Hand-over after the visit to a builder of 35-tonne crawler excavators.

They need the main hydraulic pump for their next machine: a variable tandem axial piston pump on the engine's flywheel housing. It feeds two separate flows to the control valve, and the machine's low-pressure pilot oil comes from the same unit. Volume: 1,500 a year.

**Performance at 1,800 rpm, clockwise seen on the shaft**
- Each main flow at least 250 l/min. The machine's relief valve opens at 343 bar.
- Both flows together never ask more than 1,250 Nm of the engine. The pressure at which this limiting starts must be settable down to 120 bar. The machine's computer trims it at 24 V, 20 W at most.
- A pilot signal of 0 to 30 bar cuts each flow to half or less, also when the outlets are unloaded.
- Pilot oil: 15 l/min at 25 to 45 bar.

**Fit**
- Spigot 180 mm, four M20 on a 250 mm circle, 30 degrees above and below horizontal.
- Splined shaft: 17 teeth, module 2.5, 20 degrees, ending 98 mm beyond the mounting face.
- One 3 inch inlet to ISO 6162-1, two 1 inch outlets to ISO 6162-2, G3/4 drains, G1/4 pilot ports.
- Space: 900 mm long with the shaft, 310 wide, 450 high. Dry mass 225 kg at most, for the lifting arm on their line.

**Conditions**
- Mineral oil, -20 to 95 °C, outdoors. The drain line can reach 3 bar.
- Controls must come off without opening the pump.
- Some buyers will want an auxiliary drive at the side later, without new housings.

**Cost:** 3,000 euro ex works.

Our shop turns, mills, cuts gears, grinds, hones, hardens, cuts sheet, welds and paints. We buy from iron, steel and aluminium foundries, forges, sintering and plastics firms, spring makers, and dealers in bearings, seals, valves and fasteners.

## Design

**What the engine and the relief valve ask**

250 l/min at 1,800 rpm is 139 cm³ a turn. I take 160 cm³ a unit, which leaves room for leakage and wear. At 343 bar that asks 160 × 34.3 / 2π = 870 Nm of one unit. Two would ask 1,740 Nm, so the pump must reduce its own flow long before both reach full pressure.

**Two units back to back**

Bent-axis units lose at once, because no shaft can run through one to drive the next. With swash plates it can.

Nose to tail, each unit needs its own port block. With 240 mm a unit, 100 mm a block (a 76 mm inlet with 12 mm walls), 98 mm of shaft and 102 mm for a pilot pump, that is 880 mm, even with the shafts' joint inside a block. It would just fit, but with a second block to cast and machine, and a pipe to join two inlets into the one that is asked for. Back to back, both units share one 130 mm valve block, one inlet and one suction chamber, and the pump is 810 mm long.

The rear unit is the front one turned half round. Casing, support, rotating parts and regulator are the same pieces. Apart from the solenoid valve on the front regulator, only the shafts, the end covers and the valve plates differ, the valve plates because the rear unit turns the other way seen from its own end. The cost aim decides this: one pattern serves 3,000 casings a year.

Servo and regulator stand on top. On the side they would reach 287 mm from the shaft, and with the flange's 129 mm the pump would be 416 mm wide.

**Nine pistons on a 104 mm circle**

Nine 27 mm pistons at 16.6 degrees make a stroke of 104 × tan 16.6° = 31 mm, and 9 × 573 mm² × 31 mm = 160 cm³. Eleven don't fit: their centres would be 29.3 mm apart, and the bronze liners are 30 mm across. Each piston pushes with 573 × 34.3 = 19.6 kN. At the outer end of its stroke it is still guided over 47 mm.

The pistons are case-hardened steel, their shoes bronze. Nine springs of 200 N press the shoes down through a spherical bush and a set plate, and also seat the cylinder block.

**A flat face that must not tip**

A spherical valve plate would let the block align itself, but needs matched spherical grinding. Flat plates are simply lapped, so cost decides for flat. The block must then be kept from tipping. Its spline is centred on the plane of the pistons' balls, where their side force of up to 5 × 19.6 × tan 16.6° = 29 kN acts, and drained pads outside the sealing band widen its footing to 144 mm.

**The shaft between two bearings**

A roller bearing in the support and a needle bearing in the valve block carry each shaft. The side force bends it with about 1,480 Nm at the block's spline, or about 230 MPa at the 40.25 mm root. Torsion in the 40 mm neck behind the input spline is 100 MPa at 1,250 Nm, and in the 32.5 mm neck behind the coupling's spline 129 MPa at the rear unit's 870 Nm. Fatigue at the splines and necks must still be worked out. The shaft can't simply grow, because its 40 mm journal must pass the block's spline, 41.5 mm inside. It is case-hardened 20MnCr5, with R8 at both ends of the neck behind that spline.

**Tilting against 98 kN**

Five pressing pistons load the swash plate with 98 kN. Trunnions would need bearings beside the 144 mm shoe plate, where a 178 mm casing leaves 17 mm a side. Two rockers in a cradle take the thrust straight into the support. Delivery oil in a pocket on the loaded rocker bears an estimated two thirds of its load.

A stepped servo piston, 45 and 25 mm, moves the plate's arm by 25 mm. Pressure always acts on the small end, toward full flow; the spool feeds or drains the large end. Fed by delivery alone, it would go slack with the outlet unloaded. Two ball checks therefore choose the higher of delivery and pilot pressure.

**One torque limit for two pumps**

Electronic control would need pressure and angle sensors on both units, and a fault could stall the engine. I keep the limit hydraulic. In each regulator both delivery pressures act on rings of one stepped piston, 9.6 and 9.3 mm², against a spring fitted at 315 N. With some 33 N from the spool's return spring, reduction starts at 348 / 18.9 = 18.4 MPa, about 185 bar, plus a little for the spool's overlap. After 2 mm a second spring joins, so two straight lines follow the constant-torque curve.

A 17 W reducing valve puts up to 39 bar on the piston's 19.6 mm² end, which lowers the start by about 40 bar. Driving the piston directly would ask some 77 N of a solenoid over several millimetres.

The demand signal moves a second piston and lever on the same link pin. An oversize hole in each lever lets whichever asks for less flow take over.

**Pilot oil from the rear shaft**

Two 20 mm wide gears on the rear bearing's cover give about 10 cm³ a turn, 18 l/min before leakage. Their journals run directly in iron. The relief poppet opens at 124 N / 38.5 mm² = 32 bar, and a screw sets it.

**Castings, bar and bought parts**

Valve block, casings, supports, swash plates, regulator bodies and pilot body are sand-cast ductile iron. Cores form the suction chamber, the casings' rooms and the lever rooms, and the patterns carry draft and 2 to 4 mm of stock. Port covers, with straight ways only, are milled from iron bar. Levers and flat covers are laser-cut, and round pieces turned. Hard running faces are nitrided or hardened, then ground, honed or lapped.

Bearings, seals, check balls, dowels, screws, plugs and the solenoid valve are bought. The shaft seal is a 5 bar type, because the drain can reach 3 bar. Static seals are NBR and the shaft seal FKM, for the oil's temperature. A single eye bolt would have to stand some 64 mm beside the shaft, clear of the stop screws. The pump would then hang leaning an estimated 28 degrees, and its 200 kg could swing against whoever guides it onto the engine. So two stand on the valve block, 60 mm to each side of the shaft, for a sling with two legs of 400 mm. The legs rise through the gap between the regulators, 72 mm over the screw heads, and lean 9 degrees. The seats are 129 mm above the shaft, which leaves 6 mm of iron between the far bolt's hole and the pilot oil port. Both are M12, rated 340 kg in line and 240 kg at 45 degrees, so that either could bear the pump alone; M10 carries only 170 kg at that angle.

The block has a window and room for an auxiliary drive at the coupling, closed by a steel plate.

**Putting it together**

Checks, servo piston, tilting pin and stoppers go into each casing. The swash plate hooks onto the pin, then come support, shaft with bearing, and rotating group. The block receives plugs, coupling, needle bearings and valve plates. Four M20 tie bolts hold each unit to it. Seal cover, pilot pump, side plate and eye bolts follow. The regulators come next, each lowering its fork over the feedback pin, and the solenoid block with its valve goes on last.

**Check against the brief**

- Main flows: 288 l/min each before leakage; to be tested at 343 bar.
- Torque: estimated 990 to 1,110 Nm along the curve before friction; to be tested.
- Start of limiting: met, below 120 bar. With the adjuster backed out 3 mm the springs hold 138 N, about 75 bar, and the spool's overlap adds some 10.
- Trim: met, 24 V and 17 W of 20.
- Half flow needs 3.9 mm at the demand piston. With a spring fitted at 101 N that would take (101 + 157 + 33) N / 113 mm² = 26 bar. The spool's overlap and a drain at 3 bar add about 4, which would use up the margin to 30 bar. The spring is therefore fitted at 60 N: (60 + 157 + 33) N / 113 mm² = 22 bar, or about 26 in all. To be tested, also unloaded.
- Pilot oil: 18 l/min before leakage, 32 bar at opening and 39 bar at 1 mm lift; to be tested.
- Mounting, shaft and ports: met, with a 180 mm spigot, 22 mm holes on 250 mm at 30 degrees, 17 teeth ending at 98 mm, clockwise rotation and the ports asked for. The pilot pump also needs a suction hose of its own, to a G1/2 port, and hoses from its outlet to the valve block and solenoid block; none is in the model.
- Space: met, 810 × 275 × 402 mm over screw heads and solenoid block, against 900 × 310 × 450.
- Mass: met, about 200 kg of 225. That is heavy for its displacement; the iron housings and the built-in pilot pump, about 8 kg, are the price.
- Drain at 3 bar: not shown. The seal's 5 bar rating falls with speed, so its maker must confirm 3 bar at 4.5 m/s. Oil temperature: to be tested. Outdoors: the housings are painted, but the screws are only blackened and must be plated or painted over.
- Controls: missed in part. They come off with four screws each from above; on the front one the solenoid valve comes off first. The casing's window over the servo piston then stands open and must be covered. Keeping it shut would take a fixed lid with a sealed shaft for the feedback, and a new regulator to suit, so before release the builder must say whether a plate screwed over the window during the work is enough.
- Auxiliary drive: missed so far. The blanked window and the room behind it are there, but gears that fit them, and the bearings to carry those, must still be worked out; the model has none.
- Cost: not costed; castings, bought parts and shop hours must be priced against 3,000 euro before release. Common units, flat valve plates and gear journals without bushes serve it.

Weak spots: under full side force each shaft slopes an estimated 7 minutes of arc in its bearings, but makers allow about 4 in the roller bearing and 1 in the needle bearing. Bearings that take this slope, or a stiffer shaft, must be found, and their life needs a test. The flat valve plate depends on its pads; the block's tipping moment is still to be worked out. On its sling the pump hangs with the pilot pump's end an estimated 4 degrees low, so it must still be levelled by hand as it goes onto the engine. The model still has neither a plate nor a fixed lid for the window over the servo piston.

design.py (build123d, millimetres) builds the pieces and their assembly, and ends with product, the parts list, where each made piece names the folder of its shop programs. Its other words: bodies: what moves as one, the first standing still; joins: how the copies of a body hold; joints: a tree, each at 0 in the pose drawn; after: joints that move first; holds_by: the pair that keeps a setting, or hand, or load; stops: copies that meet at the end of a range; loops: pins that close a linkage; couples: gears, screws, belts and cables; followers: pushed along until they touch; springs: their two ends; order: each copy with the way it comes from, and how far; show: about six seconds of the product at work; stands: false if it is held, hung or bolted down; mounted: what a wall, door or bench holds; part_of: the larger machine; yearly: how many are made in a year; spec: the ratings, loads, sizes and flows of such a product. Part 1 of 3:

FILE: design.py
"""Tandem swash plate pump, 2 x 160 cm3 a turn, with two regulators and a pilot gear pump.

Both units are alike; the rear one is turned half round. Within a unit x runs outward along the
shaft from the middle of the valve block, and z up from the shaft. Round pieces are drawn along z.
"""
from collections import namedtuple
from math import acos, cos, degrees, pi, radians, sin, sqrt, tan

from build123d import *


# Housing
AXIS_HEIGHT = 115
TOWER_X, BLOCK_X, CASING_X, HUMP_X, FLANGE_X = 40, 65, 268, 288, 305
PAD_Z, PAD_X, PAD_Y = 175, 230, 67
BARREL_D, HUMP_D, HUMP_Z = 204, 166, 80
SPIGOT_D, SPIGOT_X, RECESS_D, RECESS_X = 180, 313, 158, 298
MOUNT_CIRCLE, MOUNT_ANGLE, MOUNT_HOLE = 250, 30, 22
TIE_BOLTS = [(y, z) for y in (-67, 67) for z in (104, -92)]
TIE_SEAT_X = 284
COVER_SCREWS = [(y, z) for y in (-44, 44) for z in (-44, 44)]
MOUNT_HOLES = [(i * MOUNT_CIRCLE / 2 * cos(radians(MOUNT_ANGLE)), k * MOUNT_CIRCLE / 2 * sin(radians(MOUNT_ANGLE)))
               for i in (-1, 1) for k in (-1, 1)]
CASING_HALF = [(0, -114), (86, -112, 20), (88.5, 0), (86, 123, 18), (0, 125)]
FLANGE_HALF = [(0, -94, 30), (32, -114, 25), (79, -113, 22), (129, -72, 20), (129, -26, 20), (108, 0, 16),
               (129, 26, 20), (129, 77, 20), (78, 127, 20), (36, 127, 12), (20, 99, 20)]
SIDE_PAD_Y, LOW_DRAIN, HIGH_DRAIN, DIAMOND_X = 106, (119, -49), (106, 57), 185
SCALLOP_D, SCALLOP_X, VENT_Z = 54, 197, 167
PLATE_SIZE, PLATE_Y = (96, 212, 11.8), -122
PLATE_SCREWS = [(x, z) for x in (-35, 35) for z in (-95, 95)]
EYES, EYE_Z, SADDLE_Z = [(0, -60), (0, 60)], 129, 110  # the seats' height keeps the far hole clear of the assist port
STOCK, DRAFT, NECK_R, LEAD_IN, LEAD_ANGLE, PIN_GRIP, PLUG_DEPTH = 3, 1.2, 2, 1.2, 30, 0.01, 10
POINT, GUN_POINT = 0.5 / tan(radians(70)), 0.3  # length of a 140 degree drill's point and of a gun drill's, in diameters
CAVITY_D, INNER_MOUTH_D, OUTER_MOUTH_D, SPIGOT_PLAY = 178, 166, 176, 0.12
INLET_Y, INLET_D, INLET_BOLTS = 112, 76, (61.9, 106.4)  # ISO 6162-1, 3 inch
OUTLET_X, OUTLET_Y, OUTLET_Z, OUTLET_D, OUTLET_BOLTS = 37, -20, -AXIS_HEIGHT, 25, (27.8, 57.2)  # ISO 6162-2, 1 inch

# Shafts: involute splines with the flanks and tips of JIS D 2001; the hob cuts their roots deeper
Teeth = namedtuple("Teeth", "count tip_d shift")
MODULE, PRESSURE_ANGLE, BACKLASH, HUB_PLAY = 2.5, 20, 0.1, 0.12
SPLINE, SPLINE_START, SHAFT_END = Teeth(17, 47, 0.8), 329, 403
COUPLING_SPLINE = Teeth(14, 39.5, 0.8)
BEARING_X, BEARING_BORE, BEARING_D, BEARING_WIDTH = 265, 50, 110, 27  # NUP310
NEEDLE_X, JOURNAL_D, NEEDLE_D, NEEDLE_WIDTH = 40, 40, 52, 36  # RNA 69/32
SEAL_X, SEAL_BORE, SEAL_D, SEAL_WIDTH = 301, 48, 70, 7
CLIP_X = BEARING_X + BEARING_WIDTH
COLLAR_X = CLIP_X + 7  # DIN 471 asks for 4.5 behind the groove

# Rotating group
PISTONS, PISTON_D, PISTON_PLAY, PITCH_R = 9, 27, 0.04, 52
FULL_TILT, LEAST_TILT, PIVOT_X = 16.6, 2, 185
VALVE_X, CYLINDER_X, BORE_FLOOR_X, CYLINDER_END = 69, 76, 85, 164
FACE_THICK, LINER_D, KIDNEY_WIDTH, PORT_ARC, BRIDGE_ARC = 3, 30, 12, 12, 20
BALL_D, SHOE_D, SOCKET_D, SOLE, SHOE_FLANGE, SHOE_PLATE_THICK = 21, 34, 25, 16, 4.5, 5
SET_HOLE_D, SET_HOLE_R, SET_THICK, SPHERE_R = 30, 53.1, 6, 34
SPRING_R, SPRING_FLOOR_X, SPACER_X = 33.5, 139, 166
CRADLE_R, CRADLE_Y, ARM_Z, ARM_BALL_D, BUSH_D, BUSH_SPAN = 68, 36, 95, 24, 30, (88, 106)
SUCTION_ARC, DELIVERY_ARC, VALVE_PIN_Z = (BRIDGE_ARC - 90, 90 - BRIDGE_ARC), (90 + BRIDGE_ARC, 270 - BRIDGE_ARC), -67
PISTON_ANGLES = [360 / PISTONS * k for k in range(PISTONS)]
SPRING_ANGLES = [a + 180 / PISTONS for a in PISTON_ANGLES]

# Servo
SERVO_Z, SERVO_LARGE_D, SERVO_SMALL_D, LARGE_ROOM_D, SMALL_ROOM_D = 135, 45, 25, 48, 28
SERVO_START, SERVO_STEP, SERVO_END, SERVO_FLAT, STOPPER_LENGTH = 81, 173, 226, 20, 14
TILT_PIN_D, TILT_PIN_TOP, FORK_FLOOR_Z, FEEDBACK_Z = 25, 174, 154, 168
LEVER_X = PIVOT_X - ARM_Z * tan(radians(FULL_TILT))
SERVO_STROKE = PIVOT_X - ARM_Z * tan(radians(LEAST_TILT)) - LEVER_X

# Oil ways: own delivery, the other unit's delivery, the servo's large end, the solenoid's signal
WAY_D, WAY_Y, WAY_Z = 5, 33, 102
OWN_X, OTHER_X, CONTROL_X, SMALL_END_X, SIGNAL_X = 100, 84, 112, 222, 53
SMALL_END_Y, ASSIST_Y, ASSIST_Z = -41, 51, 88
FEED_X, FEED_Y, FEED_Z, FEED_ANGLE = 286, 31, -98, 30  # delivery oil on its way to the cradle
TUBE_Y, TUBE_D, TUBE_DEPTH, TUBE_LENGTH = 16, 10, 10, 20.5  # a loose tube takes the signal from each port cover into the valve block
SUNK = 2.5  # a taper plug under another piece seats so far below the face
# Two ball checks feed each servo with the higher of its own delivery and pilot pressure
CHECKS, CHECK_D, CHECK_DEPTH, CHECK_BORE, CHECK_BALL_D = [(-WAY_Y, 157), (-ASSIST_Y, ASSIST_Z)], 11, 16, 4, 6

# Regulator
PORT_COVER_X, BODY_X, BODY_END, BODY_TOP, BODY_SIDE_Y, SPRING_COVER_X = 42, 70, 210, 246, 56, 222
TALL_SCREWS, TALL_SEAT_Z = [(100, 47), (124, -36)], 231
SHORT_SCREWS, SHORT_SEAT_Z = [(189, 42), (189, -42)], 211
PORT_COVER_SCREWS = [(27, 224), (-30, 213), (0, 183), (-36, 183)]
SPRING_COVER_SCREWS = [(-40, 183), (-3, 182), (-7, 210), (44, 206)]
SIDE_COVER_AT, SIDE_COVER_SIZE = (143, 205), (68, 58, 7.8)
SIDE_COVER_SCREWS = [(x, z) for x in (-21, 21) for z in (-22, 22)]
COVER_FOOT_Z, NUT_BOSS_D, NUT_X = PAD_Z + 1, 36, SPRING_COVER_X + 6  # only the body stands on the pad
PORT_COVER_OUTLINE = [(-66, COVER_FOOT_Z), (40, COVER_FOOT_Z), (40, 234, 5), (22, 234, 11), (14, BODY_TOP, 4),
                      (-68, BODY_TOP), (-68, 216), (-66, 210, 9)]
SPRING_COVER_OUTLINE = [(-50, 176, 3), (51, 176, 3), (51, 214, 5), (20, 220, 30), (-50, 214, 5)]
SOLENOID_Y, SOLENOID_Z, SOLENOID_BLOCK = -6, 268, [(40, -30, BODY_TOP), (77, 30, 287)]
SOLENOID_SCREWS = [(48, -19), (48, 7)]
FULCRUM_Z, LINK_Z = 228, 209
SPOOL_Z, SPOOL_D, SPOOL_TRAVEL, SLEEVE_D, SLEEVE_END = 217, 10, 1.5, 24, 130
ROD_Y, ROD_Z, ROD_D, ROD_TRAVEL, CASE_END, SEAT_X, ROOM_D, ADJUSTER_X = 20, 196, 12, 6, 122, 166, 27, 201
COMPENSATOR_STEPS = (5, 6.1, 7)  # two equal rings and an end face
LINK_PIN_D, PIVOT_PIN_D, LEVER_THICK, FEEDBACK_THICK, LEVER_Y = 4, 6, 5, 4, 5.2

# Pilot pump
PILOT_X, PILOT_SEAT_X, RELIEF_X, RELIEF_Z, RELIEF_Y = 320, 374, 390, -38, 42
PILOT_SCREWS = [(-24, 55), (24, 55), (-34, -15), (34, -15)]
PILOT_HALF = [(0, 65), (32, 64, 9), (46, 16, 30), (44, -22, 10), (22, -52, 10), (0, -53)]
GEAR, GEAR_WIDTH, GEAR_CENTRES, GEAR_JOURNAL_D, TANG = Teeth(12, 36.5, 0.35), 20, 31.5, 20, 8  # 10 cm3 a turn
RELIEF_ROOM_D, RELIEF_SEAT_D, RELIEF_SEAT_LENGTH, RELIEF_BORE = 12, 11, 6, 7
PILOT_DOWELS = [(0, -35), (0, 59)]

# O-rings (bore, cord) and springs
PORT_RING, PILOT_RING, SLEEVE_RING, ADJUSTER_RING, WINDOW_RING = (7, 2), (14, 2), (25, 1.5), (24, 2), (72, 2)
COVER_RING, CASING_RING, LARGE_RING, SMALL_RING, SIGNAL_RING = (106, 2), (180, 3), (43, 3), (23, 3), (9, 1.5)
SQUEEZED, GROOVE_WIDTH = 0.78, 1.35
Coil = namedtuple("Coil", "wire outer active_coils free_length fitted_length")
CYLINDER_SPRING = Coil(1.8, 9, 10, 34, SPACER_X - SPRING_FLOOR_X)
OUTER_SPRING = Coil(4, 26, 3.5, 37.5, 33)
INNER_SPRING, KNEE = Coil(2.5, 16, 3, 22.5, 22), 2  # it joins the outer one when the rod has moved so far
PILOT_SPRING = Coil(3, 19, 5, 34.5, 33)
RETURN_SPRING = Coil(1.5, 16.5, 3, 22, 13)
RELIEF_SPRING = Coil(1.6, 9, 6, 21.5, 17)

UP, DOWN, OUT, IN, FAR, NEAR = (0, 0, 1), (0, 0, -1), (1, 0, 0), (-1, 0, 0), (0, 1, 0), (0, -1, 0)
STANDING = (Align.CENTER, Align.CENTER, Align.MIN)
SIDES = {"X": Plane.YZ, "Y": Plane.ZX, "Z": Plane.XY}
# Threads (diameter, pitch): ISO metric, and ISO 228 pipe
M3, M4, M6, M8, M12, M16, M20 = (3, 0.5), (4, 0.7), (6, 1), (8, 1.25), (12, 1.75), (16, 2), (20, 2.5)
M8F, M14F, M16F, M20F = (8, 1), (14, 1.5), (16, 1.5), (20, 1.5)
G18, G14, G12, G34 = (9.73, 0.907), (13.16, 1.337), (20.96, 1.814), (26.44, 1.814)

# Features. A turned outline is (diameter, z), or (diameter, z, radius of the arc that ends there, negative if hollow);
# a groove is (diameter, from, to); a corner is (u, v) or (u, v, radius).
Turned = namedtuple("Turned", "outside inside grooves", defaults=((), ()))
Holes = namedtuple("Holes", "kind places way d depth pitch", defaults=(0,))  # drill, gun, ream, bore, sink, tap or lead
Gland = namedtuple("Gland", "places way ring")  # an O-ring's groove in a face
Pocket = namedtuple("Pocket", "side floor corners tool island floor_r", defaults=(0, 0))
Facing = namedtuple("Facing", "side floor")
Spigot = namedtuple("Spigot", "side floor d")  # a face round a spigot on the shaft's axis
Kidneys = namedtuple("Kidneys", "side floor arcs width tool floor_r", defaults=(0,))  # slots along the pistons' circle


def tapped(places, way, thread, depth):
    return Holes("tap", places, way, thread[0], depth, thread[1])


def plugged(places, way, sunk=0):
    """The mouth of an oil way, tapped for a taper plug."""
    return tapped(places, way, M8F, PLUG_DEPTH + sunk)


def along(at, way, length):
    return tuple(Vector(at) + Vector(way) * length)


def slanted(mouth, target):
    """An oil way that is drilled toward another, and a little past it."""
    reach = Vector(target) - Vector(mouth)
    return Holes("gun", [mouth], tuple(reach.normalized()), WAY_D, round(reach.length) + 3)


def ring_seat(places, way, ring):
    """A counterbore for an O-ring round a hole."""
    return Holes("sink", places, way, ring[0] + 2 * ring[1], SQUEEZED * ring[1])


def lead_in(places, way, d):
    """The chamfer that lets an O-ring into a bore."""
    return Holes("lead", places, way, d, LEAD_IN)


def mouth_d(d):
    return d + 2 * LEAD_IN * tan(radians(LEAD_ANGLE))


def gland_sizes(ring):
    """Inner and outer diameter and depth of a groove in a face."""
    return ring[0], ring[0] + 2 * GROOVE_WIDTH * ring[1], SQUEEZED * ring[1]


def ring_groove(bore, z, ring):
    """The groove in a plug that seals in a bore."""
    half = GROOVE_WIDTH * ring[1] / 2
    return bore - 2 * SQUEEZED * ring[1], z - half, z + half


def at_x(x, points):
    return [(x, y, z) for y, z in points]


def at_y(y, points):
    return [(x, y, z) for x, z in points]


def at_z(z, points):
    return [(x, y, z) for x, y in points]


def polar(r, angle):
    return r * cos(radians(angle)), r * sin(radians(angle))


def on_ball(r, z):
    """A point of a turned outline, on a ball about the origin."""
    return 2 * sqrt(r * r - z * z), z


def ball_end(r, neck, shoulder, top):
    """From a shoulder through a neck onto a ball about the origin."""
    z = -sqrt((r + NECK_R) ** 2 - (neck / 2 + NECK_R) ** 2)
    return [(neck + 2 * NECK_R, shoulder), (neck, shoulder + NECK_R, -NECK_R), (neck, z),
            (*on_ball(r, z * r / (r + NECK_R)), -NECK_R), (*on_ball(r, top), r)]


def land(d, start, end, edge=0.5):
    """A diameter with a chamfer at each end."""
    return [(d - 2 * edge, start), (d, start + edge), (d, end - edge), (d - 2 * edge, end)]


def plain(d, start, end):
    return [(d, start), (d, end)]


def hollowed(r, *run):
    """A stretch of a turned outline with a radius in each of its inside corners."""
    points, corners = [], [Vector(d / 2, z) for d, z in run]
    for before, here, after in zip(corners, corners[1:], corners[2:]):
        back, onward = (before - here).normalized(), (after - here).normalized()
        start, end = (here + leg * r / tan(acos(back.dot(onward)) / 2) for leg in (back, onward))
        points += [(2 * start.X, start.Y), (2 * end.X, end.Y, -r)]
    return [run[0], *points, run[-1]]


def box_corners(u0, v0, u1, v1, r=0):
    return [(u0, v0, r), (u1, v0, r), (u1, v1, r), (u0, v1, r)]


def both_halves(half):
    return half + [(-u, *rest) for u, *rest in half[::-1] if u]


def facing(at, way):
    """A place with its z along way."""
    return Plane(origin=at, z_dir=way, x_dir=(-way[1] / way[0], 1, 0) if way[0] else OUT).location


def outline(corners):
    """Sketches a polygon with rounded corners."""
    with BuildSketch() as sketch:
        with BuildLine():
            Polyline([c[:2] for c in corners], close=True)
        make_face()
        for u, v, *radius in corners:
            if any(radius):
                fillet(sketch.vertices().sort_by_distance((u, v, 0))[0], radius[0])
    add(sketch.sketch)


def drafted(plane, corners, *reaches):
    """Extrudes an outline from the parting plane, with draft."""
    with BuildSketch(plane) as sketch:
        outline(corners)
    with BuildPart() as lump:
        for reach in reaches:
            extrude(sketch.sketch, reach, taper=DRAFT)
    return lump.part


def blend(pattern, r):
    """Rounds the corners where the last feature meets the casting."""
    fillet(pattern.edges(Select.NEW), r)


def turn(shape):
    """Revolves a turned outline about z, less its grooves."""
    ends = [(0, shape.outside[0][1]), (0, shape.outside[-1][1])]
    runs = [[(d / 2, *rest) for d, *rest in run] for run in (shape.outside, shape.inside or ends)]
    with BuildSketch(Plane.XZ) as section:
        with BuildLine():
            for run in runs:
                for a, b in zip(run, run[1:]):
                    if len(b) == 3:
                        RadiusArc(a[:2], b[:2], -b[2])
                    else:
                        Line(a[:2], b)
            for end in (0, -1):
                Line(runs[0][end][:2], runs[1][end][:2])
        make_face()
        for d, start, end in shape.grooves:
            with Locations((d / 2, start)):
                Rectangle(d, end - start, align=Align.MIN, mode=Mode.SUBTRACT)
    revolve(section.sketch, Axis.Z)


def sketch_floor(cut):
    if isinstance(cut, Kidneys):
        for first, last in cut.arcs:
            with BuildLine(mode=Mode.PRIVATE) as path:
                CenterArc((0, 0), PITCH_R, first, last - first)
            SlotArc(path.wire(), cut.width)
    elif isinstance(cut, Spigot):
        Circle(BARREL_D)
        Circle(cut.d / 2, mode=Mode.SUBTRACT)
    else:
        outline(cut.corners)
        if cut.island:
            Circle(cut.island / 2, mode=Mode.SUBTRACT)


def recess(cut):
    """What is cut away above a floor."""
    plane = SIDES[cut.side[1]].offset(cut.floor)
    with BuildPart() as room:
        with BuildSketch(plane) as floor:
            sketch_floor(cut)
        extrude(floor.sketch, 200 if "+" in cut.side else -200)
        if getattr(cut, "floor_r", 0):
            fillet(room.faces().filter_by(plane).sort_by_distance(plane.origin)[0].edges(), cut.floor_r)
    return room.part


def machine(features):
    """Cuts a table of faces, pockets, glands and holes."""
    for cut in features.values():
        if isinstance(cut, Facing):
            split(bisect_by=SIDES[cut.side[1]].offset(cut.floor), keep=Keep.BOTTOM if "+" in cut.side else Keep.TOP)
        elif isinstance(cut, (Pocket, Spigot, Kidneys)):
            add(recess(cut), mode=Mode.SUBTRACT)
        elif isinstance(cut, Gland):
            inner, outer, depth = gland_sizes(cut.ring)
            with BuildSketch(*[facing(at, cut.way) for at in cut.places]) as mouth:
                Circle(outer / 2)
                Circle(inner / 2, mode=Mode.SUBTRACT)
            extrude(mouth.sketch, depth, mode=Mode.SUBTRACT)
        else:
            with Locations(*[facing(at, cut.way) for at in cut.places]):
                Cylinder(cut.d / 2, cut.depth, align=STANDING, mode=Mode.SUBTRACT)
                if cut.kind in ("drill", "gun", "tap"):
                    add(drill_shape(core_d(cut), core_depth(cut), GUN_POINT if cut.kind == "gun" else POINT), mode=Mode.SUBTRACT)
                elif cut.kind == "lead":
                    Cone(mouth_d(cut.d) / 2, cut.d / 2, cut.depth, align=STANDING, mode=Mode.SUBTRACT)


def drill_shape(d, depth, point):
    return Solid.make_cylinder(d / 2, depth) + Solid.make_cone(d / 2, 0, point * d, Plane.XY.offset(depth))


def core_d(hole):
    return round(hole.d - hole.pitch, 1)


def core_depth(hole):
    return hole.depth + 2 * hole.pitch


def turned_piece(shape, features={}):
    with BuildPart() as piece:
        turn(shape)
        machine(features)
    return piece.part


def flank(teeth, play=0):
    """One involute flank from root to tip, as (radius, degrees from the tooth's middle); play widens it for a hub."""
    pitch_r, angle = MODULE * teeth.count / 2, radians(PRESSURE_ANGLE)
    base_r, root_r = pitch_r * cos(angle), pitch_r + MODULE * (teeth.shift - 1.25)
    thick = MODULE * (pi / 2 + 2 * teeth.shift * tan(angle)) - BACKLASH + play

    def half_angle(r):
        roll = acos(min(base_r / r, 1))
        return degrees(thick / 2 / pitch_r + tan(angle) - angle - tan(roll) + roll)

    foot_r, tip_r = root_r + 0.25 * MODULE, teeth.tip_d / 2 + 2 * play
    involute = [(r, half_angle(r)) for r in (foot_r + (tip_r - foot_r) * k / 4 for k in range(5))]
    return involute if play else [(root_r, half_angle(foot_r) + degrees(0.2 * MODULE / root_r)), *involute]


def hub_flanks(teeth):
    """The flanks of the broached hole that takes a spline."""
    side = flank(teeth, play=HUB_PLAY)
    return [[polar(r, sign * a + 360 / teeth.count * k) for r, a in side[::-sign]] for k in range(teeth.count) for sign in (-1, 1)]


def hob(teeth, start, end):
    """Cuts the gaps between the teeth."""
    step = 360 / teeth.count
    left = [polar(r, a) for r, a in flank(teeth)]
    right = [polar(r, step - a) for r, a in flank(teeth)]
    with BuildSketch() as gap:
        with BuildLine():
            Polyline(left[1], left[0], right[0], right[1])
            ThreePointArc(left[1::2])
            ThreePointArc(right[1::2])
            Polyline(left[-1], polar(teeth.tip_d / 2 + MODULE, step / 2), right[-1])
        make_face()
    with BuildSketch(Plane.XY.offset(start)) as gaps:
        with PolarLocations(0, teeth.count):
            add(gap.sketch)
    extrude(gaps.sketch, end - start, dir=UP, mode=Mode.SUBTRACT)


def broach(teeth, start, end):
    flanks = hub_flanks(teeth)
    with BuildSketch(Plane.XY.offset(start)) as hole:
        with BuildLine():
            for before, points in zip(flanks[-1:] + flanks, flanks):
                Line(before[-1], points[0])
                ThreePointArc(points[::2])
        make_face()
    extrude(hole.sketch, end - start, dir=UP, mode=Mode.SUBTRACT)


def housing_section():
    outline(both_halves(CASING_HALF))
    Circle(BARREL_D / 2)


# ---------------------------------------------------------------- Valve block
def block_end(name, sign):
    """What is cut in each end of the valve block."""
    side, way = ("+X", IN) if sign > 0 else ("-X", OUT)
    joint, seat = sign * BLOCK_X, sign * VALVE_X
    checks = [(joint, sign * y, z) for y, z in CHECKS]
    return {f"{name} {feature}": cut for feature, cut in {
        "valve seat": Facing(side, seat),
        "joint": Spigot(side, joint, INNER_MOUTH_D - SPIGOT_PLAY),
        "needle seat": Holes("bore", [(seat, 0, 0)], way, NEEDLE_D - 0.04, VALVE_X - NEEDLE_X),
        "suction kidney": Kidneys(side, sign * 21, [SUCTION_ARC], KIDNEY_WIDTH, 12),
        "delivery kidney": Kidneys(side, sign * 33, [DELIVERY_ARC], KIDNEY_WIDTH, 12, floor_r=5),
        "plate pin": Holes("ream", [(seat, 0, VALVE_PIN_Z)], way, 6 - PIN_GRIP, 10),
        "spring pin": Holes("drill", [(joint, 0, -104)], way, 8, 8),
        "tie bolts": tapped(at_x(joint, TIE_BOLTS), way, M20, 36),
        "stop screw": tapped([(joint, 0, SERVO_Z)], way, M20, 30),
        "delivery to check": Holes("drill", checks[:1], way, CHECK_BORE, 14),
        "pilot to check": Holes("gun", checks[1:], way, CHECK_BORE, BLOCK_X + 2),
        "delivery to compensator": Holes("drill", [(joint, sign * ASSIST_Y, ASSIST_Z)], way, WAY_D, 14),
        "delivery to cradle": Holes("drill", [(joint, -FEED_Y, FEED_Z)], way, WAY_D, 25),
    }.items()}


RISERS = at_z(PAD_Z, [(SIGNAL_X, -WAY_Y), (-SIGNAL_X, -ASSIST_Y), (-SIGNAL_X, WAY_Y)])
CROSSOVERS, ASSIST_PORT, RIB_PLUG_Z = [(SIGNAL_X, ASSIST_Z - 2), (-SIGNAL_X, 76)], (0, 79, ASSIST_Z), 113
TUBE_SEATS = at_z(PAD_Z, [(SIGNAL_X, TUBE_Y), (-SIGNAL_X, -TUBE_Y)])
SIGNAL_GALLERY = slanted((BLOCK_X + 2, TUBE_Y * (BLOCK_X + 2) / SIGNAL_X, WAY_Z), (-SIGNAL_X, -TUBE_Y, WAY_Z))
BLOCK_CUTS = {
    **block_end("front", 1), **block_end("rear", -1),
    "tower tops": Facing("+Z", PAD_Z),
    "outlet face": Facing("-Z", OUTLET_Z),
    "inlet face": Facing("+Y", INLET_Y),
    "take-off face": Facing("-Y", PLATE_Y),
    "nut seats": Pocket("+Z", SADDLE_Z + 3, box_corners(-TOWER_X, -30, TOWER_X, 30, 10), 20),
    "coupling room": Holes("sink", [(VALVE_X, 0, 0)], IN, NEEDLE_D - 1, 2 * VALVE_X + 4),
    "inlet": Holes("sink", [(0, INLET_Y, 0)], NEAR, INLET_D, 20),
    "inlet bolts": tapped([(i * INLET_BOLTS[0] / 2, INLET_Y, k * INLET_BOLTS[1] / 2)
                           for i in (-1, 1) for k in (-1, 1)], NEAR, M16, 26),
    "outlets": Holes("drill", [(x, OUTLET_Y, OUTLET_Z) for x in (OUTLET_X, -OUTLET_X)], UP, OUTLET_D, 71),
    "outlet bolts": tapped([(x + i * OUTLET_BOLTS[0] / 2, OUTLET_Y + k * OUTLET_BOLTS[1] / 2, OUTLET_Z)
                            for x in (OUTLET_X, -OUTLET_X) for i in (-1, 1) for k in (-1, 1)], UP, M12, 22),
    "plate screws": tapped(at_y(PLATE_Y, PLATE_SCREWS), FAR, M12, 22),
    "plate ring": Gland([(0, PLATE_Y, 0)], FAR, WINDOW_RING),
    "eye seats": Holes("sink", at_z(EYE_Z + 6, EYES), DOWN, 44, 6),
    "eye bolts": tapped(at_z(EYE_Z, EYES), DOWN, M12, 24),
    "delivery galleries": Holes("gun", [(BLOCK_X, y, WAY_Z) for y in (-WAY_Y, WAY_Y)], IN, WAY_D, 2 * BLOCK_X),
    "front delivery tap": Holes("gun", RISERS[:1], DOWN, WAY_D, 137),
    "rear delivery tap": Holes("gun", RISERS[1:2], DOWN, WAY_D, 158),
    "crossover riser": Holes("gun", RISERS[2:], DOWN, WAY_D, 102),
    "tower plugs": plugged(RISERS, DOWN, SUNK),
    "crossover seats": Holes("sink", at_y(91, CROSSOVERS), NEAR, 12, 6),
    "front crossover": Holes("gun", at_y(85, CROSSOVERS[:1]), NEAR, WAY_D, 88 + WAY_Y),
    "rear crossover": Holes("gun", at_y(85, CROSSOVERS[1:]), NEAR, WAY_D, 88 + ASSIST_Y),
    "crossover plugs": plugged(at_y(85, CROSSOVERS), NEAR),
    "assist seat": Holes("sink", [along(ASSIST_PORT, FAR, 6)], NEAR, 22, 6),
    "assist port": tapped([ASSIST_PORT], NEAR, G14, 14),  # takes a hose from the pilot pump
    "assist cross way": Holes("gun", [ASSIST_PORT], NEAR, WAY_D, ASSIST_PORT[1] + ASSIST_Y + 2),
    "signal gallery": SIGNAL_GALLERY,
    "signal risers": Holes("gun", TUBE_SEATS, DOWN, WAY_D, 76),
    "signal plug": plugged(SIGNAL_GALLERY.places, SIGNAL_GALLERY.way, SUNK + 3),
    "tube seats": Holes("bore", TUBE_SEATS, DOWN, TUBE_D, TUBE_DEPTH),
    "tube lead-ins": lead_in(TUBE_SEATS, DOWN, TUBE_D),
    # The power take-off is an option that this pump doesn't carry: its window is blanked, and its oil ways are plugged
    "take-off oil seat": Holes("sink", [(52, -98, 72)], IN, 12, 6),
    "take-off oil way": Holes("drill", [(46, -98, 72)], IN, WAY_D, 40),
    "take-off plug": plugged([(46, -98, 72)], IN),
    "rib plug": plugged([(0, PLATE_Y, RIB_PLUG_Z)], FAR),
}


def block_pattern():
    with BuildPart() as pattern:
        with BuildSketch(Plane.YZ):
            housing_section()
            outline(both_halves([(PAD_Y + 1, 100), (PAD_Y - 1, PAD_Z + STOCK)]))
        extrude(amount=2 * BLOCK_X)
        add(drafted(Plane.XY, box_corners(TOWER_X - 4.5, -150, VALVE_X + 4, 150), 200, -200), mode=Mode.INTERSECT)
        mirror(about=Plane.YZ)
        add(drafted(Plane.XY, box_corners(-60, -82, 60, 82, 8), SADDLE_Z, -110))
        add(drafted(Plane.XY, box_corners(-50, PLATE_Y - STOCK - 1, 50, 0, 3), 107, -107))  # power take-off
        add(drafted(Plane.XY, box_corners(-58, 0, 58, INLET_Y + STOCK, 8), 68, -68))  # inlet pad
        blend(pattern, 4)
        add(drafted(Plane.XY, box_corners(-68, OUTLET_Y - 44, 68, OUTLET_Y + 44, 8), OUTLET_Z - STOCK))  # outlet pad
        with BuildSketch(Plane.YZ):  # bosses of the upper tie bolts
            with Locations(*TIE_BOLTS[::2]):
                Circle(12.5)
        extrude(amount=TOWER_X + 5, both=True)
        with Locations(*at_z(100, EYES)):
            Cone(19, 18, EYE_Z + STOCK - 100, align=STANDING)
        with BuildSketch(Plane.XZ.offset(70)):  # rib over the take-off room
            outline(both_halves([(19, 103), (6, RIB_PLUG_Z + 10, 8)]))
        extrude(amount=1.7 - PLATE_Y - 70)
        add(drafted(Plane.XY.offset(100), box_corners(-47, PLATE_Y + 1, -33, -100, 2), 21))  # lug at its corner
    return pattern.part


def block_cores():
    """The power take-off room, and the inlet with its chamber behind both suction kidneys, with their prints."""
    with BuildPart() as cores:
        with BuildSketch(Plane.YZ):
            outline(box_corners(-108, -80, 26, 80, 12))
        extrude(amount=14, both=True)
        fillet(cores.faces().filter_by(Axis.X).edges(), 5)
        with BuildSketch(Plane.XZ):
            SlotOverall(66, 26, rotation=90)
        extrude(amount=190)
        with Locations((0, PITCH_R + 4, 0)):
            Box(108, 40, 96)
        fillet(cores.edges(Select.LAST), 8)
        with Locations(facing((0, PITCH_R, 0), FAR)):
            Cylinder(INLET_D / 2 - 2, 150, align=STANDING)
    return cores.part


def casting(pattern, cores, features):
    with BuildPart() as piece:
        add(pattern)
        if cores:
            add(cores, mode=Mode.SUBTRACT)
        machine(features)
    return piece.part


def make_valve_block():
    return casting(block_pattern(), block_cores(), BLOCK_CUTS)


def flat_cover(size, corner, screws, hole):
    with BuildPart() as cover:
        with BuildSketch():
            RectangleRounded(*size[:2], corner)
            with Locations(*screws):
                Circle(hole / 2, mode=Mode.SUBTRACT)
        extrude(amount=size[2])
    return cover.part


SIDE_PLATE = (PLATE_SIZE, 4, PLATE_SCREWS, 13)


def make_side_plate():
    return flat_cover(*SIDE_PLATE)


# ---------------------------------------------------------------- Casing, support, seal cover
WINDOW_X, SERVO_PLUG = 166, (SMALL_END_X, 65, SERVO_Z)
FEED_WAYS = [(y, FEED_Z) for y in (-FEED_Y, FEED_Y)]  # the valve block feeds the one on the unit's delivery side
CASING_CUTS = {
    "inner joint": Facing("-X", BLOCK_X),
    "outer joint": Facing("+X", CASING_X),
    "regulator pad": Facing("+Z", PAD_Z),
    "name pad": Facing("-Y", -SIDE_PAD_Y),
    "diamond pad": Facing("+Y", SIDE_PAD_Y),
    "inner mouth": Holes("bore", [(BLOCK_X, 0, 0)], OUT, INNER_MOUTH_D, 25),
    "outer mouth": Holes("bore", [(CASING_X, 0, 0)], IN, OUTER_MOUTH_D, 25),
    "inner ring": Gland([(BLOCK_X, 0, 0)], OUT, CASING_RING),
    "outer ring": Gland([(CASING_X, 0, 0)], IN, CASING_RING),
    "tie bolts": Holes("drill", at_x(CASING_X, TIE_BOLTS), IN, 22, CASING_X - BLOCK_X),
    "inner spring pin": Holes("drill", [(BLOCK_X, 0, -104)], OUT, 8, 9),
    "outer spring pin": Holes("drill", [(CASING_X, 0, 106)], IN, 8, 9),
    "large room": Holes("bore", [(BLOCK_X, 0, SERVO_Z)], OUT, LARGE_ROOM_D, 51),
    "large bore": Holes("bore", [(BLOCK_X, 0, SERVO_Z)], OUT, SERVO_LARGE_D, 134),
    "small room": Holes("bore", [(CASING_X, 0, SERVO_Z)], IN, SMALL_ROOM_D, 49),
    "small bore": Holes("ream", [(BLOCK_X + 134, 0, SERVO_Z)], OUT, SERVO_SMALL_D, 21),
    "large lead-in": lead_in([(BLOCK_X, 0, SERVO_Z)], OUT, LARGE_ROOM_D),
    "small lead-in": lead_in([(CASING_X, 0, SERVO_Z)], IN, SMALL_ROOM_D),
    "window": Pocket("+Z", 105, box_corners(140, -14, 197, 14, 10), 20),
    "low drain": tapped(at_y(-SIDE_PAD_Y, [LOW_DRAIN]), FAR, G34, 20),
    "low drain way": Holes("drill", at_y(-SIDE_PAD_Y, [LOW_DRAIN]), FAR, 22, 45),
    "high drain": tapped(at_y(SIDE_PAD_Y, [HIGH_DRAIN]), NEAR, G34, 20),
    "high drain way": Holes("drill", at_y(SIDE_PAD_Y, [HIGH_DRAIN]), NEAR, 22, 52),
    "regulator screws": tapped(at_z(PAD_Z, TALL_SCREWS + SHORT_SCREWS), DOWN, M8, 17),
    "name plate rivets": Holes("drill", [(LOW_DRAIN[0], -SIDE_PAD_Y, z) for z in (25, -18)], FAR, 2, 5),
    "check rooms": Holes("bore", at_x(BLOCK_X, CHECKS), OUT, CHECK_D, CHECK_DEPTH),
    "check ways": Holes("drill", at_x(BLOCK_X, CHECKS), OUT, 8, OWN_X - BLOCK_X + 3),
    "servo supply riser": slanted((OWN_X, -WAY_Y, PAD_Z + 1), (OWN_X, -ASSIST_Y, ASSIST_Z)),
    "own delivery": Holes("drill", [(BLOCK_X, ASSIST_Y, ASSIST_Z)], OUT, WAY_D, OWN_X - BLOCK_X + 3),
    "own riser": slanted((OWN_X, WAY_Y, PAD_Z + 1), (OWN_X, ASSIST_Y, ASSIST_Z)),
    "other delivery": Holes("drill", [(BLOCK_X, WAY_Y, WAY_Z)], OUT, WAY_D, OTHER_X - BLOCK_X + 3),
    "other riser": Holes("gun", [(OTHER_X, WAY_Y, PAD_Z)], DOWN, WAY_D, 76),
    "cradle galleries": Holes("gun", at_x(CASING_X, FEED_WAYS), IN, WAY_D, CASING_X - BLOCK_X),
    "gallery rings": ring_seat(at_x(BLOCK_X, [(-WAY_Y, WAY_Z), (WAY_Y, WAY_Z), (ASSIST_Y, ASSIST_Z), *FEED_WAYS]), OUT, PORT_RING),
    "cradle rings": ring_seat(at_x(CASING_X, FEED_WAYS), IN, PORT_RING),
    "large end way": Holes("drill", [(CONTROL_X, 0, PAD_Z)], DOWN, WAY_D, 20),
    "small end gallery": Holes("gun", [(CASING_X, SMALL_END_Y, SERVO_Z)], IN, WAY_D, CASING_X - OWN_X + 3),
    "cross way seat": Holes("sink", [along(SERVO_PLUG, FAR, 10)], NEAR, 22, 10),
    "small end cross way": Holes("gun", [SERVO_PLUG], NEAR, WAY_D, SERVO_PLUG[1] - SMALL_END_Y + 3),
    "cross plug": tapped([SERVO_PLUG], NEAR, G18, 10),
    "air vent": Holes("gun", [(CASING_X, 0, VENT_Z)], IN, WAY_D, 75),
    "end plugs": plugged([(CASING_X, SMALL_END_Y, SERVO_Z), (CASING_X, 0, VENT_Z)], IN, SUNK),
}


def casing_pattern():
    start, end, top = BLOCK_X - STOCK - 1, CASING_X + STOCK + 1, PAD_Z + STOCK
    with BuildPart() as pattern:
        with BuildSketch(Plane.YZ.offset(start)) as section:
            housing_section()
            fillet([v for v in section.vertices() if 40 < abs(v.Y) < 60], 12)
        extrude(amount=end - start)
        with BuildSketch(Plane.YZ.offset(PAD_X - 5)):  # hump and vent boss over the servo's small end
            with Locations((0, HUMP_Z)):
                Circle(HUMP_D / 2)
            outline(both_halves([(20, 150), (9, top - 1, 10)]))
        extrude(amount=end - PAD_X + 5)
        with BuildSketch(Plane.XY.offset(110)):  # regulator pad
            outline([(start, -PAD_Y), (PAD_X - 1, -PAD_Y, 12), (PAD_X + 0.5, 0), (PAD_X - 1, PAD_Y, 12), (start, PAD_Y)])
        extrude(amount=top - 110)
        with BuildSketch(Plane.YZ.offset(start)) as shoulders:
            with Locations(*TIE_BOLTS[::2]):
                Circle(19)
            outline(box_corners(-PAD_Y, 110, PAD_Y, SERVO_Z))
            fillet([v for v in shoulders.vertices() if abs(abs(v.X) - PAD_Y) < 0.1 and 120 < v.Y < 130], 8)
        extrude(amount=PAD_X - 14 - start)
        add(drafted(Plane.XZ, box_corners(start, -150, end, top), 120, -120), mode=Mode.INTERSECT)
        with Locations(*[facing(at, OUT) for at in at_x(SCALLOP_X, MOUNT_HOLES)]):  # room for the mounting bolts
            Cylinder(SCALLOP_D / 2, 100, align=STANDING, mode=Mode.SUBTRACT)
            Cone(5, SCALLOP_D / 2, 6, align=(Align.CENTER, Align.CENTER, Align.MAX), mode=Mode.SUBTRACT)
        blend(pattern, 4)
        with BuildSketch(Plane.XZ.offset(80)):  # name pad, round the low drain
            x, z = LOW_DRAIN
            outline([(x - 27, z - 27, 26), (x + 27, z - 27, 26), (x + 27, 34, 9), (x - 27, 34, 9)])
        extrude(amount=SIDE_PAD_Y + 2 - 80, taper=4)
        blend(pattern, 4)
        with BuildSketch(Plane.XZ.offset(-80)):  # diamond pad
            outline([(DIAMOND_X, -66, 12), (DIAMOND_X + 39, 0, 20), (DIAMOND_X, 66, 12), (DIAMOND_X - 39, 0, 20)])
        extrude(amount=80 - SIDE_PAD_Y - 2, taper=4)
        with Locations(facing(*at_y(80, [HIGH_DRAIN]), FAR)):
            Cone(28, 26, SIDE_PAD_Y + 2 - 80, align=STANDING)
        blend(pattern, 4)
        with Locations(facing(along(SERVO_PLUG, NEAR, 20), FAR)):
            Cone(11, 10, 23, align=STANDING)
    return pattern.part


def casing_core():
    """The rooms of the rotating group, the swash plate's arm and the servo, with their prints."""
    barrel = Turned(plain(INNER_MOUTH_D - 2 * STOCK, BLOCK_X - 40, 78) + plain(CAVITY_D, 87, 250)
                    + plain(OUTER_MOUTH_D - 2 * STOCK, 254, CASING_X + 40))
    with BuildPart() as core:
        add(Plane.YZ * turned_piece(barrel))
        for start, roof in ((124, 103), (144, 111)):
            with BuildSketch(Plane.YZ.offset(start)):
                outline(box_corners(-25, 60, 25, roof, 5))
            extrude(amount=234 - start)
        with Locations(facing((BLOCK_X - 40, 0, SERVO_Z), OUT)):
            Cylinder(SERVO_LARGE_D / 2 - STOCK, 170, align=STANDING)
        with BuildSketch(Plane.XY.offset(100)):
            outline(box_corners(143, -11, 194, 11, 8))
        extrude(amount=SERVO_Z - 100)
    return core.part


def make_casing():
    return casting(casing_pattern(), casing_core(), CASING_CUTS)


# The check valves. The seat's nose stands on the valve block, inside an O-ring.
CHECK_NOSE, CHECK_SEAT_END, CHECK_FLOOR = SQUEEZED * PORT_RING[1], 6.5, 13
CHECK_BALL_Z = CHECK_SEAT_END + sqrt(CHECK_BALL_D ** 2 - CHECK_BORE ** 2) / 2
CHECK_LIFT = CHECK_FLOOR - CHECK_BALL_Z - CHECK_BALL_D / 2
CHECK_SEAT = Turned(plain(6, 0, CHECK_NOSE) + land(CHECK_D + 0.03, CHECK_NOSE, CHECK_SEAT_END, 0.3), plain(CHECK_BORE, 0, CHECK_SEAT_END))
CHECK_STOPPER = Turned(land(CHECK_D - 0.05, CHECK_SEAT_END, CHECK_DEPTH, 0.3),
                       [*plain(CHECK_BALL_D + 1, CHECK_SEAT_END, CHECK_FLOOR), (0, CHECK_FLOOR), (0, CHECK_DEPTH)])
CHECK_STOPPER_CUTS = {"oil holes": Holes("drill", [(*polar(2.4, 90 * k), CHECK_DEPTH) for k in range(4)], DOWN, 2, 3.5)}


def make_check_seat():
    return turned_piece(CHECK_SEAT)


def make_check_stopper():
    return turned_piece(CHECK_STOPPER, CHECK_STOPPER_CUTS)


def cradle_feed(name, sign):
    """The drillings from one of the casing's galleries to the cradle's pad on that side."""
    across, slant = (0, -sign, 0), (0, *polar(1, 90 - sign * FEED_ANGLE))
    side, edge = (FEED_X, sign * 110, 4), along((FEED_X, sign * FEED_Y, FEED_Z), slant, -11.5)
    return {f"{name} {feature}": cut for feature, cut in {
        "inlet": Holes("drill", [(CASING_X, sign * FEED_Y, FEED_Z)], OUT, 4, FEED_X - CASING_X),
        "slant seat": Holes("sink", [along(edge, slant, -4)], slant, 10, 4),
        "slant plug": plugged([edge], slant),
        "slant way": Holes("gun", [edge], slant, WAY_D, 132),
        "plug seat": Holes("sink", [along(side, across, -10)], across, 10, 10),
        "plug": plugged([side], across),
        "oil way": Holes("drill", [side], across, WAY_D, 50),
        "pad way": Holes("drill", [(PIVOT_X + CRADLE_R - 1, sign * 60, side[2])], OUT, 4, 35),
    }.items()}


SUPPORT_CUTS = {
    "spigot face": Facing("+X", SPIGOT_X),
    "flange face": Spigot("+X", FLANGE_X, SPIGOT_D - 0.03),
    "casing joint": Spigot("-X", CASING_X, OUTER_MOUTH_D - SPIGOT_PLAY),
    "cover recess": Holes("bore", [(SPIGOT_X, 0, 0)], IN, RECESS_D, SPIGOT_X - RECESS_X),
    "bearing seat": Holes("bore", [(RECESS_X, 0, 0)], IN, BEARING_D, RECESS_X - BEARING_X),
    "cover lead-in": lead_in([(RECESS_X, 0, 0)], IN, BEARING_D),
    "bearing relief": Holes("sink", [(BEARING_X, 0, 0)], IN, 96, 1),
    "shaft hole": Holes("sink", [(BEARING_X, 0, 0)], IN, 68, 36),
    "cradle": Holes("bore", [(PIVOT_X, -70, 0)], FAR, 2 * CRADLE_R, 140),
    "cradle flanks": Pocket("-X", 261.5, box_corners(-CRADLE_Y, -56, CRADLE_Y, 64, 10), 20),
    "mounting holes": Holes("drill", at_x(FLANGE_X, MOUNT_HOLES), IN, MOUNT_HOLE, 40),
    "tie bolt seats": Holes("sink", at_x(FLANGE_X, TIE_BOLTS), IN, 33, FLANGE_X - TIE_SEAT_X),
    "tie bolts": Holes("drill", at_x(FLANGE_X, TIE_BOLTS), IN, 22, 40),
    "cover screws": tapped(at_x(RECESS_X, COVER_SCREWS), IN, M8, 15),
    "nut seat": Holes("sink", [(HUMP_X + 5, 0, SERVO_Z)], IN, 42, 5),
    "stop screw": tapped([(HUMP_X, 0, SERVO_Z)], IN, M20, 25),
    "spring pin": Holes("drill", [(CASING_X, 0, 106)], OUT, 8, 8),
    **cradle_feed("near", -1), **cradle_feed("far", 1),
}


def support_pattern():
    parting = Plane.YZ.offset(CASING_X - STOCK)
    with BuildPart() as pattern:
        with BuildSketch(parting):  # hump over the least flow screw
            with Locations((0, HUMP_Z - 1)):
                Circle(HUMP_D / 2)
        extrude(amount=HUMP_X - CASING_X + STOCK + 2, taper=3)
        fillet(pattern.edges().sort_by(Axis.X)[-1], 4)
        add(drafted(parting, both_halves(FLANGE_HALF), FLANGE_X - CASING_X + 2 * STOCK))
        with BuildSketch(parting):
            Circle(SPIGOT_D / 2 + STOCK + 1)
        extrude(amount=SPIGOT_X - CASING_X + 2 * STOCK, taper=DRAFT)
        with BuildSketch(parting):
            Circle(OUTER_MOUTH_D / 2 + STOCK)
        extrude(amount=-5, taper=3)
        for y in (-67, CRADLE_Y - STOCK):  # the cradle's two pads
            add(drafted(parting, box_corners(y, -42, y + 34, 52, 6), -34))
        with Locations(facing((PIVOT_X, 0, 0), FAR)):
            Cylinder(CRADLE_R - STOCK, 150, mode=Mode.SUBTRACT)
        for d, floor in ((RECESS_D, RECESS_X), (BEARING_D, BEARING_X + 4)):
            with BuildSketch(Plane.YZ.offset(SPIGOT_X + STOCK)):
                Circle(d / 2 - STOCK)
            extrude(amount=floor - SPIGOT_X, taper=2, mode=Mode.SUBTRACT)
    return pattern.part


def make_swash_support():
    return casting(support_pattern(), None, SUPPORT_CUTS)


COVER_FACE_X, HUB_D, HUB_X, RIBS = 306, 92, 315, 8
COVER_SPIGOT = [(BEARING_D - 1, CLIP_X), *plain(BEARING_D - 0.05, CLIP_X + 0.5, RECESS_X)]
COVER_GROOVE = ring_groove(BEARING_D, CLIP_X + 3.2, COVER_RING)
SEAL_COVER = Turned(COVER_SPIGOT + plain(RECESS_D - 1, RECESS_X, COVER_FACE_X) + [(HUB_D + 3, COVER_FACE_X), (HUB_D, HUB_X)],
                    plain(98, CLIP_X, RECESS_X) + plain(SEAL_D, RECESS_X, SEAL_X + SEAL_WIDTH)
                    + [(61.6, SEAL_X + SEAL_WIDTH), (62, HUB_X)], [COVER_GROOVE])
SEAL_COVER_CUTS = {"screw holes": Holes("drill", at_z(RECESS_X, COVER_SCREWS), UP, 9, 9),
                   "jacking holes": tapped([(x, 0, RECESS_X) for x in (-68, 68)], UP, M6, 10)}


def cover_ribs():
    with BuildPart() as rib:
        with BuildSketch(Plane.XY.offset(COVER_FACE_X - 1)):
            outline(box_corners(HUB_D / 2 - 3, -2.5, 76, 2.5))
        extrude(amount=HUB_X - COVER_FACE_X, taper=4)
        split(bisect_by=Plane((72, 0, COVER_FACE_X), z_dir=(0.3, 0, 1)), keep=Keep.BOTTOM)
    with PolarLocations(0, RIBS, start_angle=180 / RIBS):
        add(rib.part)


def make_seal_cover():
    with BuildPart() as cover:
        turn(SEAL_COVER)
        cover_ribs()
        machine(SEAL_COVER_CUTS)
    return cover.part


# ---------------------------------------------------------------- Shafts
COUPLING_SPAN, CYLINDER_SPAN, COUPLING_HALF, WAIST_D = (1, 22), (100, PIVOT_X + 22), 38.5, 52
RUNOUT_D, RUNOUT_R = 39.8, 8
SHAFT_INSIDE = (land(COUPLING_SPLINE.tip_d, *COUPLING_SPAN, 1) + plain(32.5, COUPLING_SPAN[1] + 2.5, NEEDLE_X - 1)
                + [(JOURNAL_D - 2, NEEDLE_X - 1)]
                + plain(JOURNAL_D - 0.04, NEEDLE_X, 96.5) + [(SPLINE.tip_d, CYLINDER_SPAN[0])]
                + hollowed(RUNOUT_R, (SPLINE.tip_d, CYLINDER_SPAN[1]), *plain(RUNOUT_D, 210.6, 220), (WAIST_D, 232))
                + [(WAIST_D, 258), (56, 260)] + plain(60, 260, BEARING_X)
                + plain(BEARING_BORE + 0.01, BEARING_X, COLLAR_X))
CLIP_GROOVE = (47, CLIP_X, CLIP_X + 2.15)  # DIN 471
# The neck behind the input spline lets the hob run out short of the seal's land
FRONT_SHAFT = Turned(SHAFT_INSIDE + plain(SEAL_BORE, COLLAR_X + 1, SEAL_X + SEAL_WIDTH + 1.5) + plain(40, 318, SPLINE_START - 3.5)
                     + plain(SPLINE.tip_d, SPLINE_START, SHAFT_END - 2) + [(43, SHAFT_END)],
                     [(0, 1), (0, SHAFT_END - 7), (8, SHAFT_END)], [CLIP_GROOVE])
REAR_SHAFT = Turned(SHAFT_INSIDE + [(49, COLLAR_X + 0.5)], (), [CLIP_GROOVE])
TANG_SLOT = Pocket("+Z", COLLAR_X - 10, box_corners(-13, -TANG / 2, 13, TANG / 2, 3.5), 6)
REAR_SPLINES = [(COUPLING_SPLINE, 0, COUPLING_SPAN[1] + 2.5), (SPLINE, CYLINDER_SPAN[0] - 4, CYLINDER_SPAN[1] + 5.5)]
FRONT_SPLINES = [*REAR_SPLINES, (SPLINE, SPLINE_START - 3.5, SHAFT_END)]


def make_front_shaft():
    with BuildPart() as shaft:
        turn(FRONT_SHAFT)
        for spline in FRONT_SPLINES:
            hob(*spline)
    return shaft.part


def make_rear_shaft():
    with BuildPart() as shaft:
        turn(REAR_SHAFT)
        for spline in REAR_SPLINES:
            hob(*spline)
        machine({"tang slot": TANG_SLOT})
    return shaft.part


def hub_bore(teeth):
    """The hole that the broach starts from."""
    return round(2 * flank(teeth, HUB_PLAY)[0][0] - 0.1, 1)


COUPLING = Turned(land(48, -COUPLING_HALF, COUPLING_HALF, 1), plain(hub_bore(COUPLING_SPLINE), -COUPLING_HALF, COUPLING_HALF))


def make_coupling():
    with BuildPart() as coupling:
        turn(COUPLING)
        broach(COUPLING_SPLINE, -COUPLING_HALF, COUPLING_HALF)
    return coupling.part


# ---------------------------------------------------------------- Rotating group
# The block's spline is centred on the plane of the pistons' balls, where their side force acts.
BACK_X, HUB_START, HUB_END, CYLINDER_HUB_D, HUB_ROOT_R = CYLINDER_X + FACE_THICK, PIVOT_X - 13, PIVOT_X + 13, 56, 2.5
*DRUM, DRUM_EDGE = land(148, BACK_X, CYLINDER_END, 2)
CYLINDER = Turned(DRUM + hollowed(HUB_ROOT_R, DRUM_EDGE, *plain(CYLINDER_HUB_D, CYLINDER_END, HUB_END - 1)) + [(54, HUB_END)],
                  plain(48, BACK_X, HUB_START - 3) + plain(hub_bore(SPLINE), HUB_START, HUB_END))
CYLINDER_PORTS = [(a - PORT_ARC / 2, a + PORT_ARC / 2) for a in PISTON_ANGLES]
BORES, SPRING_POCKETS = [polar(PITCH_R, a) for a in PISTON_ANGLES], [polar(SPRING_R, a) for a in SPRING_ANGLES]
CYLINDER_CUTS = {"liner seats": Holes("bore", at_z(CYLINDER_END, BORES), DOWN, LINER_D, CYLINDER_END - BORE_FLOOR_X),
                 "spring pockets": Holes("sink", at_z(CYLINDER_END + HUB_ROOT_R, SPRING_POCKETS), DOWN, 9.5,
                                         CYLINDER_END + HUB_ROOT_R - SPRING_FLOOR_X),
                 "ports": Kidneys("-Z", BORE_FLOOR_X + 0.5, CYLINDER_PORTS, KIDNEY_WIDTH, 10)}


def make_cylinder_block():
    with BuildPart() as block:
        turn(CYLINDER)
        machine(CYLINDER_CUTS)
        broach(SPLINE, CYLINDER_END, HUB_END)
    return block.part


# The oil under each sealing band lifts a little less than the pistons' oil presses down.
# Outside the face's band, a drained groove and nine slots leave pads that keep the block from tipping.
FACE_BAND, BACK_BAND, PADS_D, DRAIN_WIDTH, DRAIN_DEPTH = KIDNEY_WIDTH + 6, KIDNEY_WIDTH + 4, 144, 4, 1
DRAIN_R = PITCH_R + (FACE_BAND + DRAIN_WIDTH) / 2
CYLINDER_FACE = Turned(plain(PADS_D, CYLINDER_X, BACK_X), plain(2 * PITCH_R - FACE_BAND, CYLINDER_X, BACK_X))
FACE_CUTS = {"ports": Kidneys("-Z", BACK_X + 0.5, CYLINDER_PORTS, KIDNEY_WIDTH, 10)}


def make_cylinder_face():
    with BuildPart() as face:
        turn(CYLINDER_FACE)
        machine(FACE_CUTS)
        with BuildSketch(Plane.XY.offset(CYLINDER_X)):
            Circle(DRAIN_R + DRAIN_WIDTH / 2)
            Circle(DRAIN_R - DRAIN_WIDTH / 2, mode=Mode.SUBTRACT)
            with PolarLocations(DRAIN_R, PISTONS):
                Rectangle(PADS_D / 2 - DRAIN_R + 1, DRAIN_WIDTH, align=(Align.MIN, Align.CENTER))
        extrude(amount=DRAIN_DEPTH, mode=Mode.SUBTRACT)
    return face.part


LINER = Turned(land(LINER_D + 0.05, BORE_FLOOR_X, CYLINDER_END), plain(PISTON_D, BORE_FLOOR_X, CYLINDER_END))


def make_liner():
    return turned_piece(LINER)


PISTON_END, PISTON_SHOULDER, PISTON_NECK_D, BALL_R = -83.5, -12.5, 14.5, BALL_D / 2 - 0.02

PISTON = Turned(land(PISTON_D - PISTON_PLAY, PISTON_END, PISTON_SHOULDER) + ball_end(BALL_R, PISTON_NECK_D, PISTON_SHOULDER, 10),
                plain(14, PISTON_END, -24) + plain(3, -22, 10))


def make_piston():
    return turned_piece(PISTON)


LIP = -4
SHOE_FOOT = [(SOCKET_D, SOLE - SHOE_FLANGE), *land(SHOE_D, SOLE - SHOE_FLANGE, SOLE, 0.3)]
SHOE_OIL_WAY = [(8, sqrt(BALL_D ** 2 - 8 ** 2) / 2, BALL_D / 2), (8, BALL_D / 2),
                *plain(2, BALL_D / 2, SOLE - 0.8), *plain(20, SOLE - 0.8, SOLE)]
SHOE = Turned([(22.8, LIP), (SOCKET_D, 0), *SHOE_FOOT], [on_ball(BALL_D / 2, LIP), *SHOE_OIL_WAY])
OPEN_SHOE = Turned([(23.7, LIP), (SOCKET_D, 0), *SHOE_FOOT], [*plain(BALL_D, LIP, 0), *SHOE_OIL_WAY])  # before swaging


def make_shoe():
    return turned_piece(SHOE)


SET_FACE, SEAT_R = SOLE - SHOE_FLANGE, SPHERE_R + 0.02
SET_PLATE = Turned(land(144, SET_FACE - SET_THICK, SET_FACE) + plain(69, SET_FACE, SOLE - 1),  # relieved where the ball would wedge
                   [(69, SET_FACE - SET_THICK), on_ball(SEAT_R, 9), (*on_ball(SEAT_R, SOLE - 1), SEAT_R)])
SET_PLATE_CUTS = {"shoe holes": Holes("sink", [(*polar(SET_HOLE_R, a), SET_FACE) for a in PISTON_ANGLES], DOWN, SET_HOLE_D, 7)}


def make_set_plate():
    return turned_piece(SET_PLATE, SET_PLATE_CUTS)


SPACER = Turned(plain(75.5, SPACER_X, SPACER_X + 2), plain(CYLINDER_HUB_D + 0.5, SPACER_X, SPACER_X + 2))
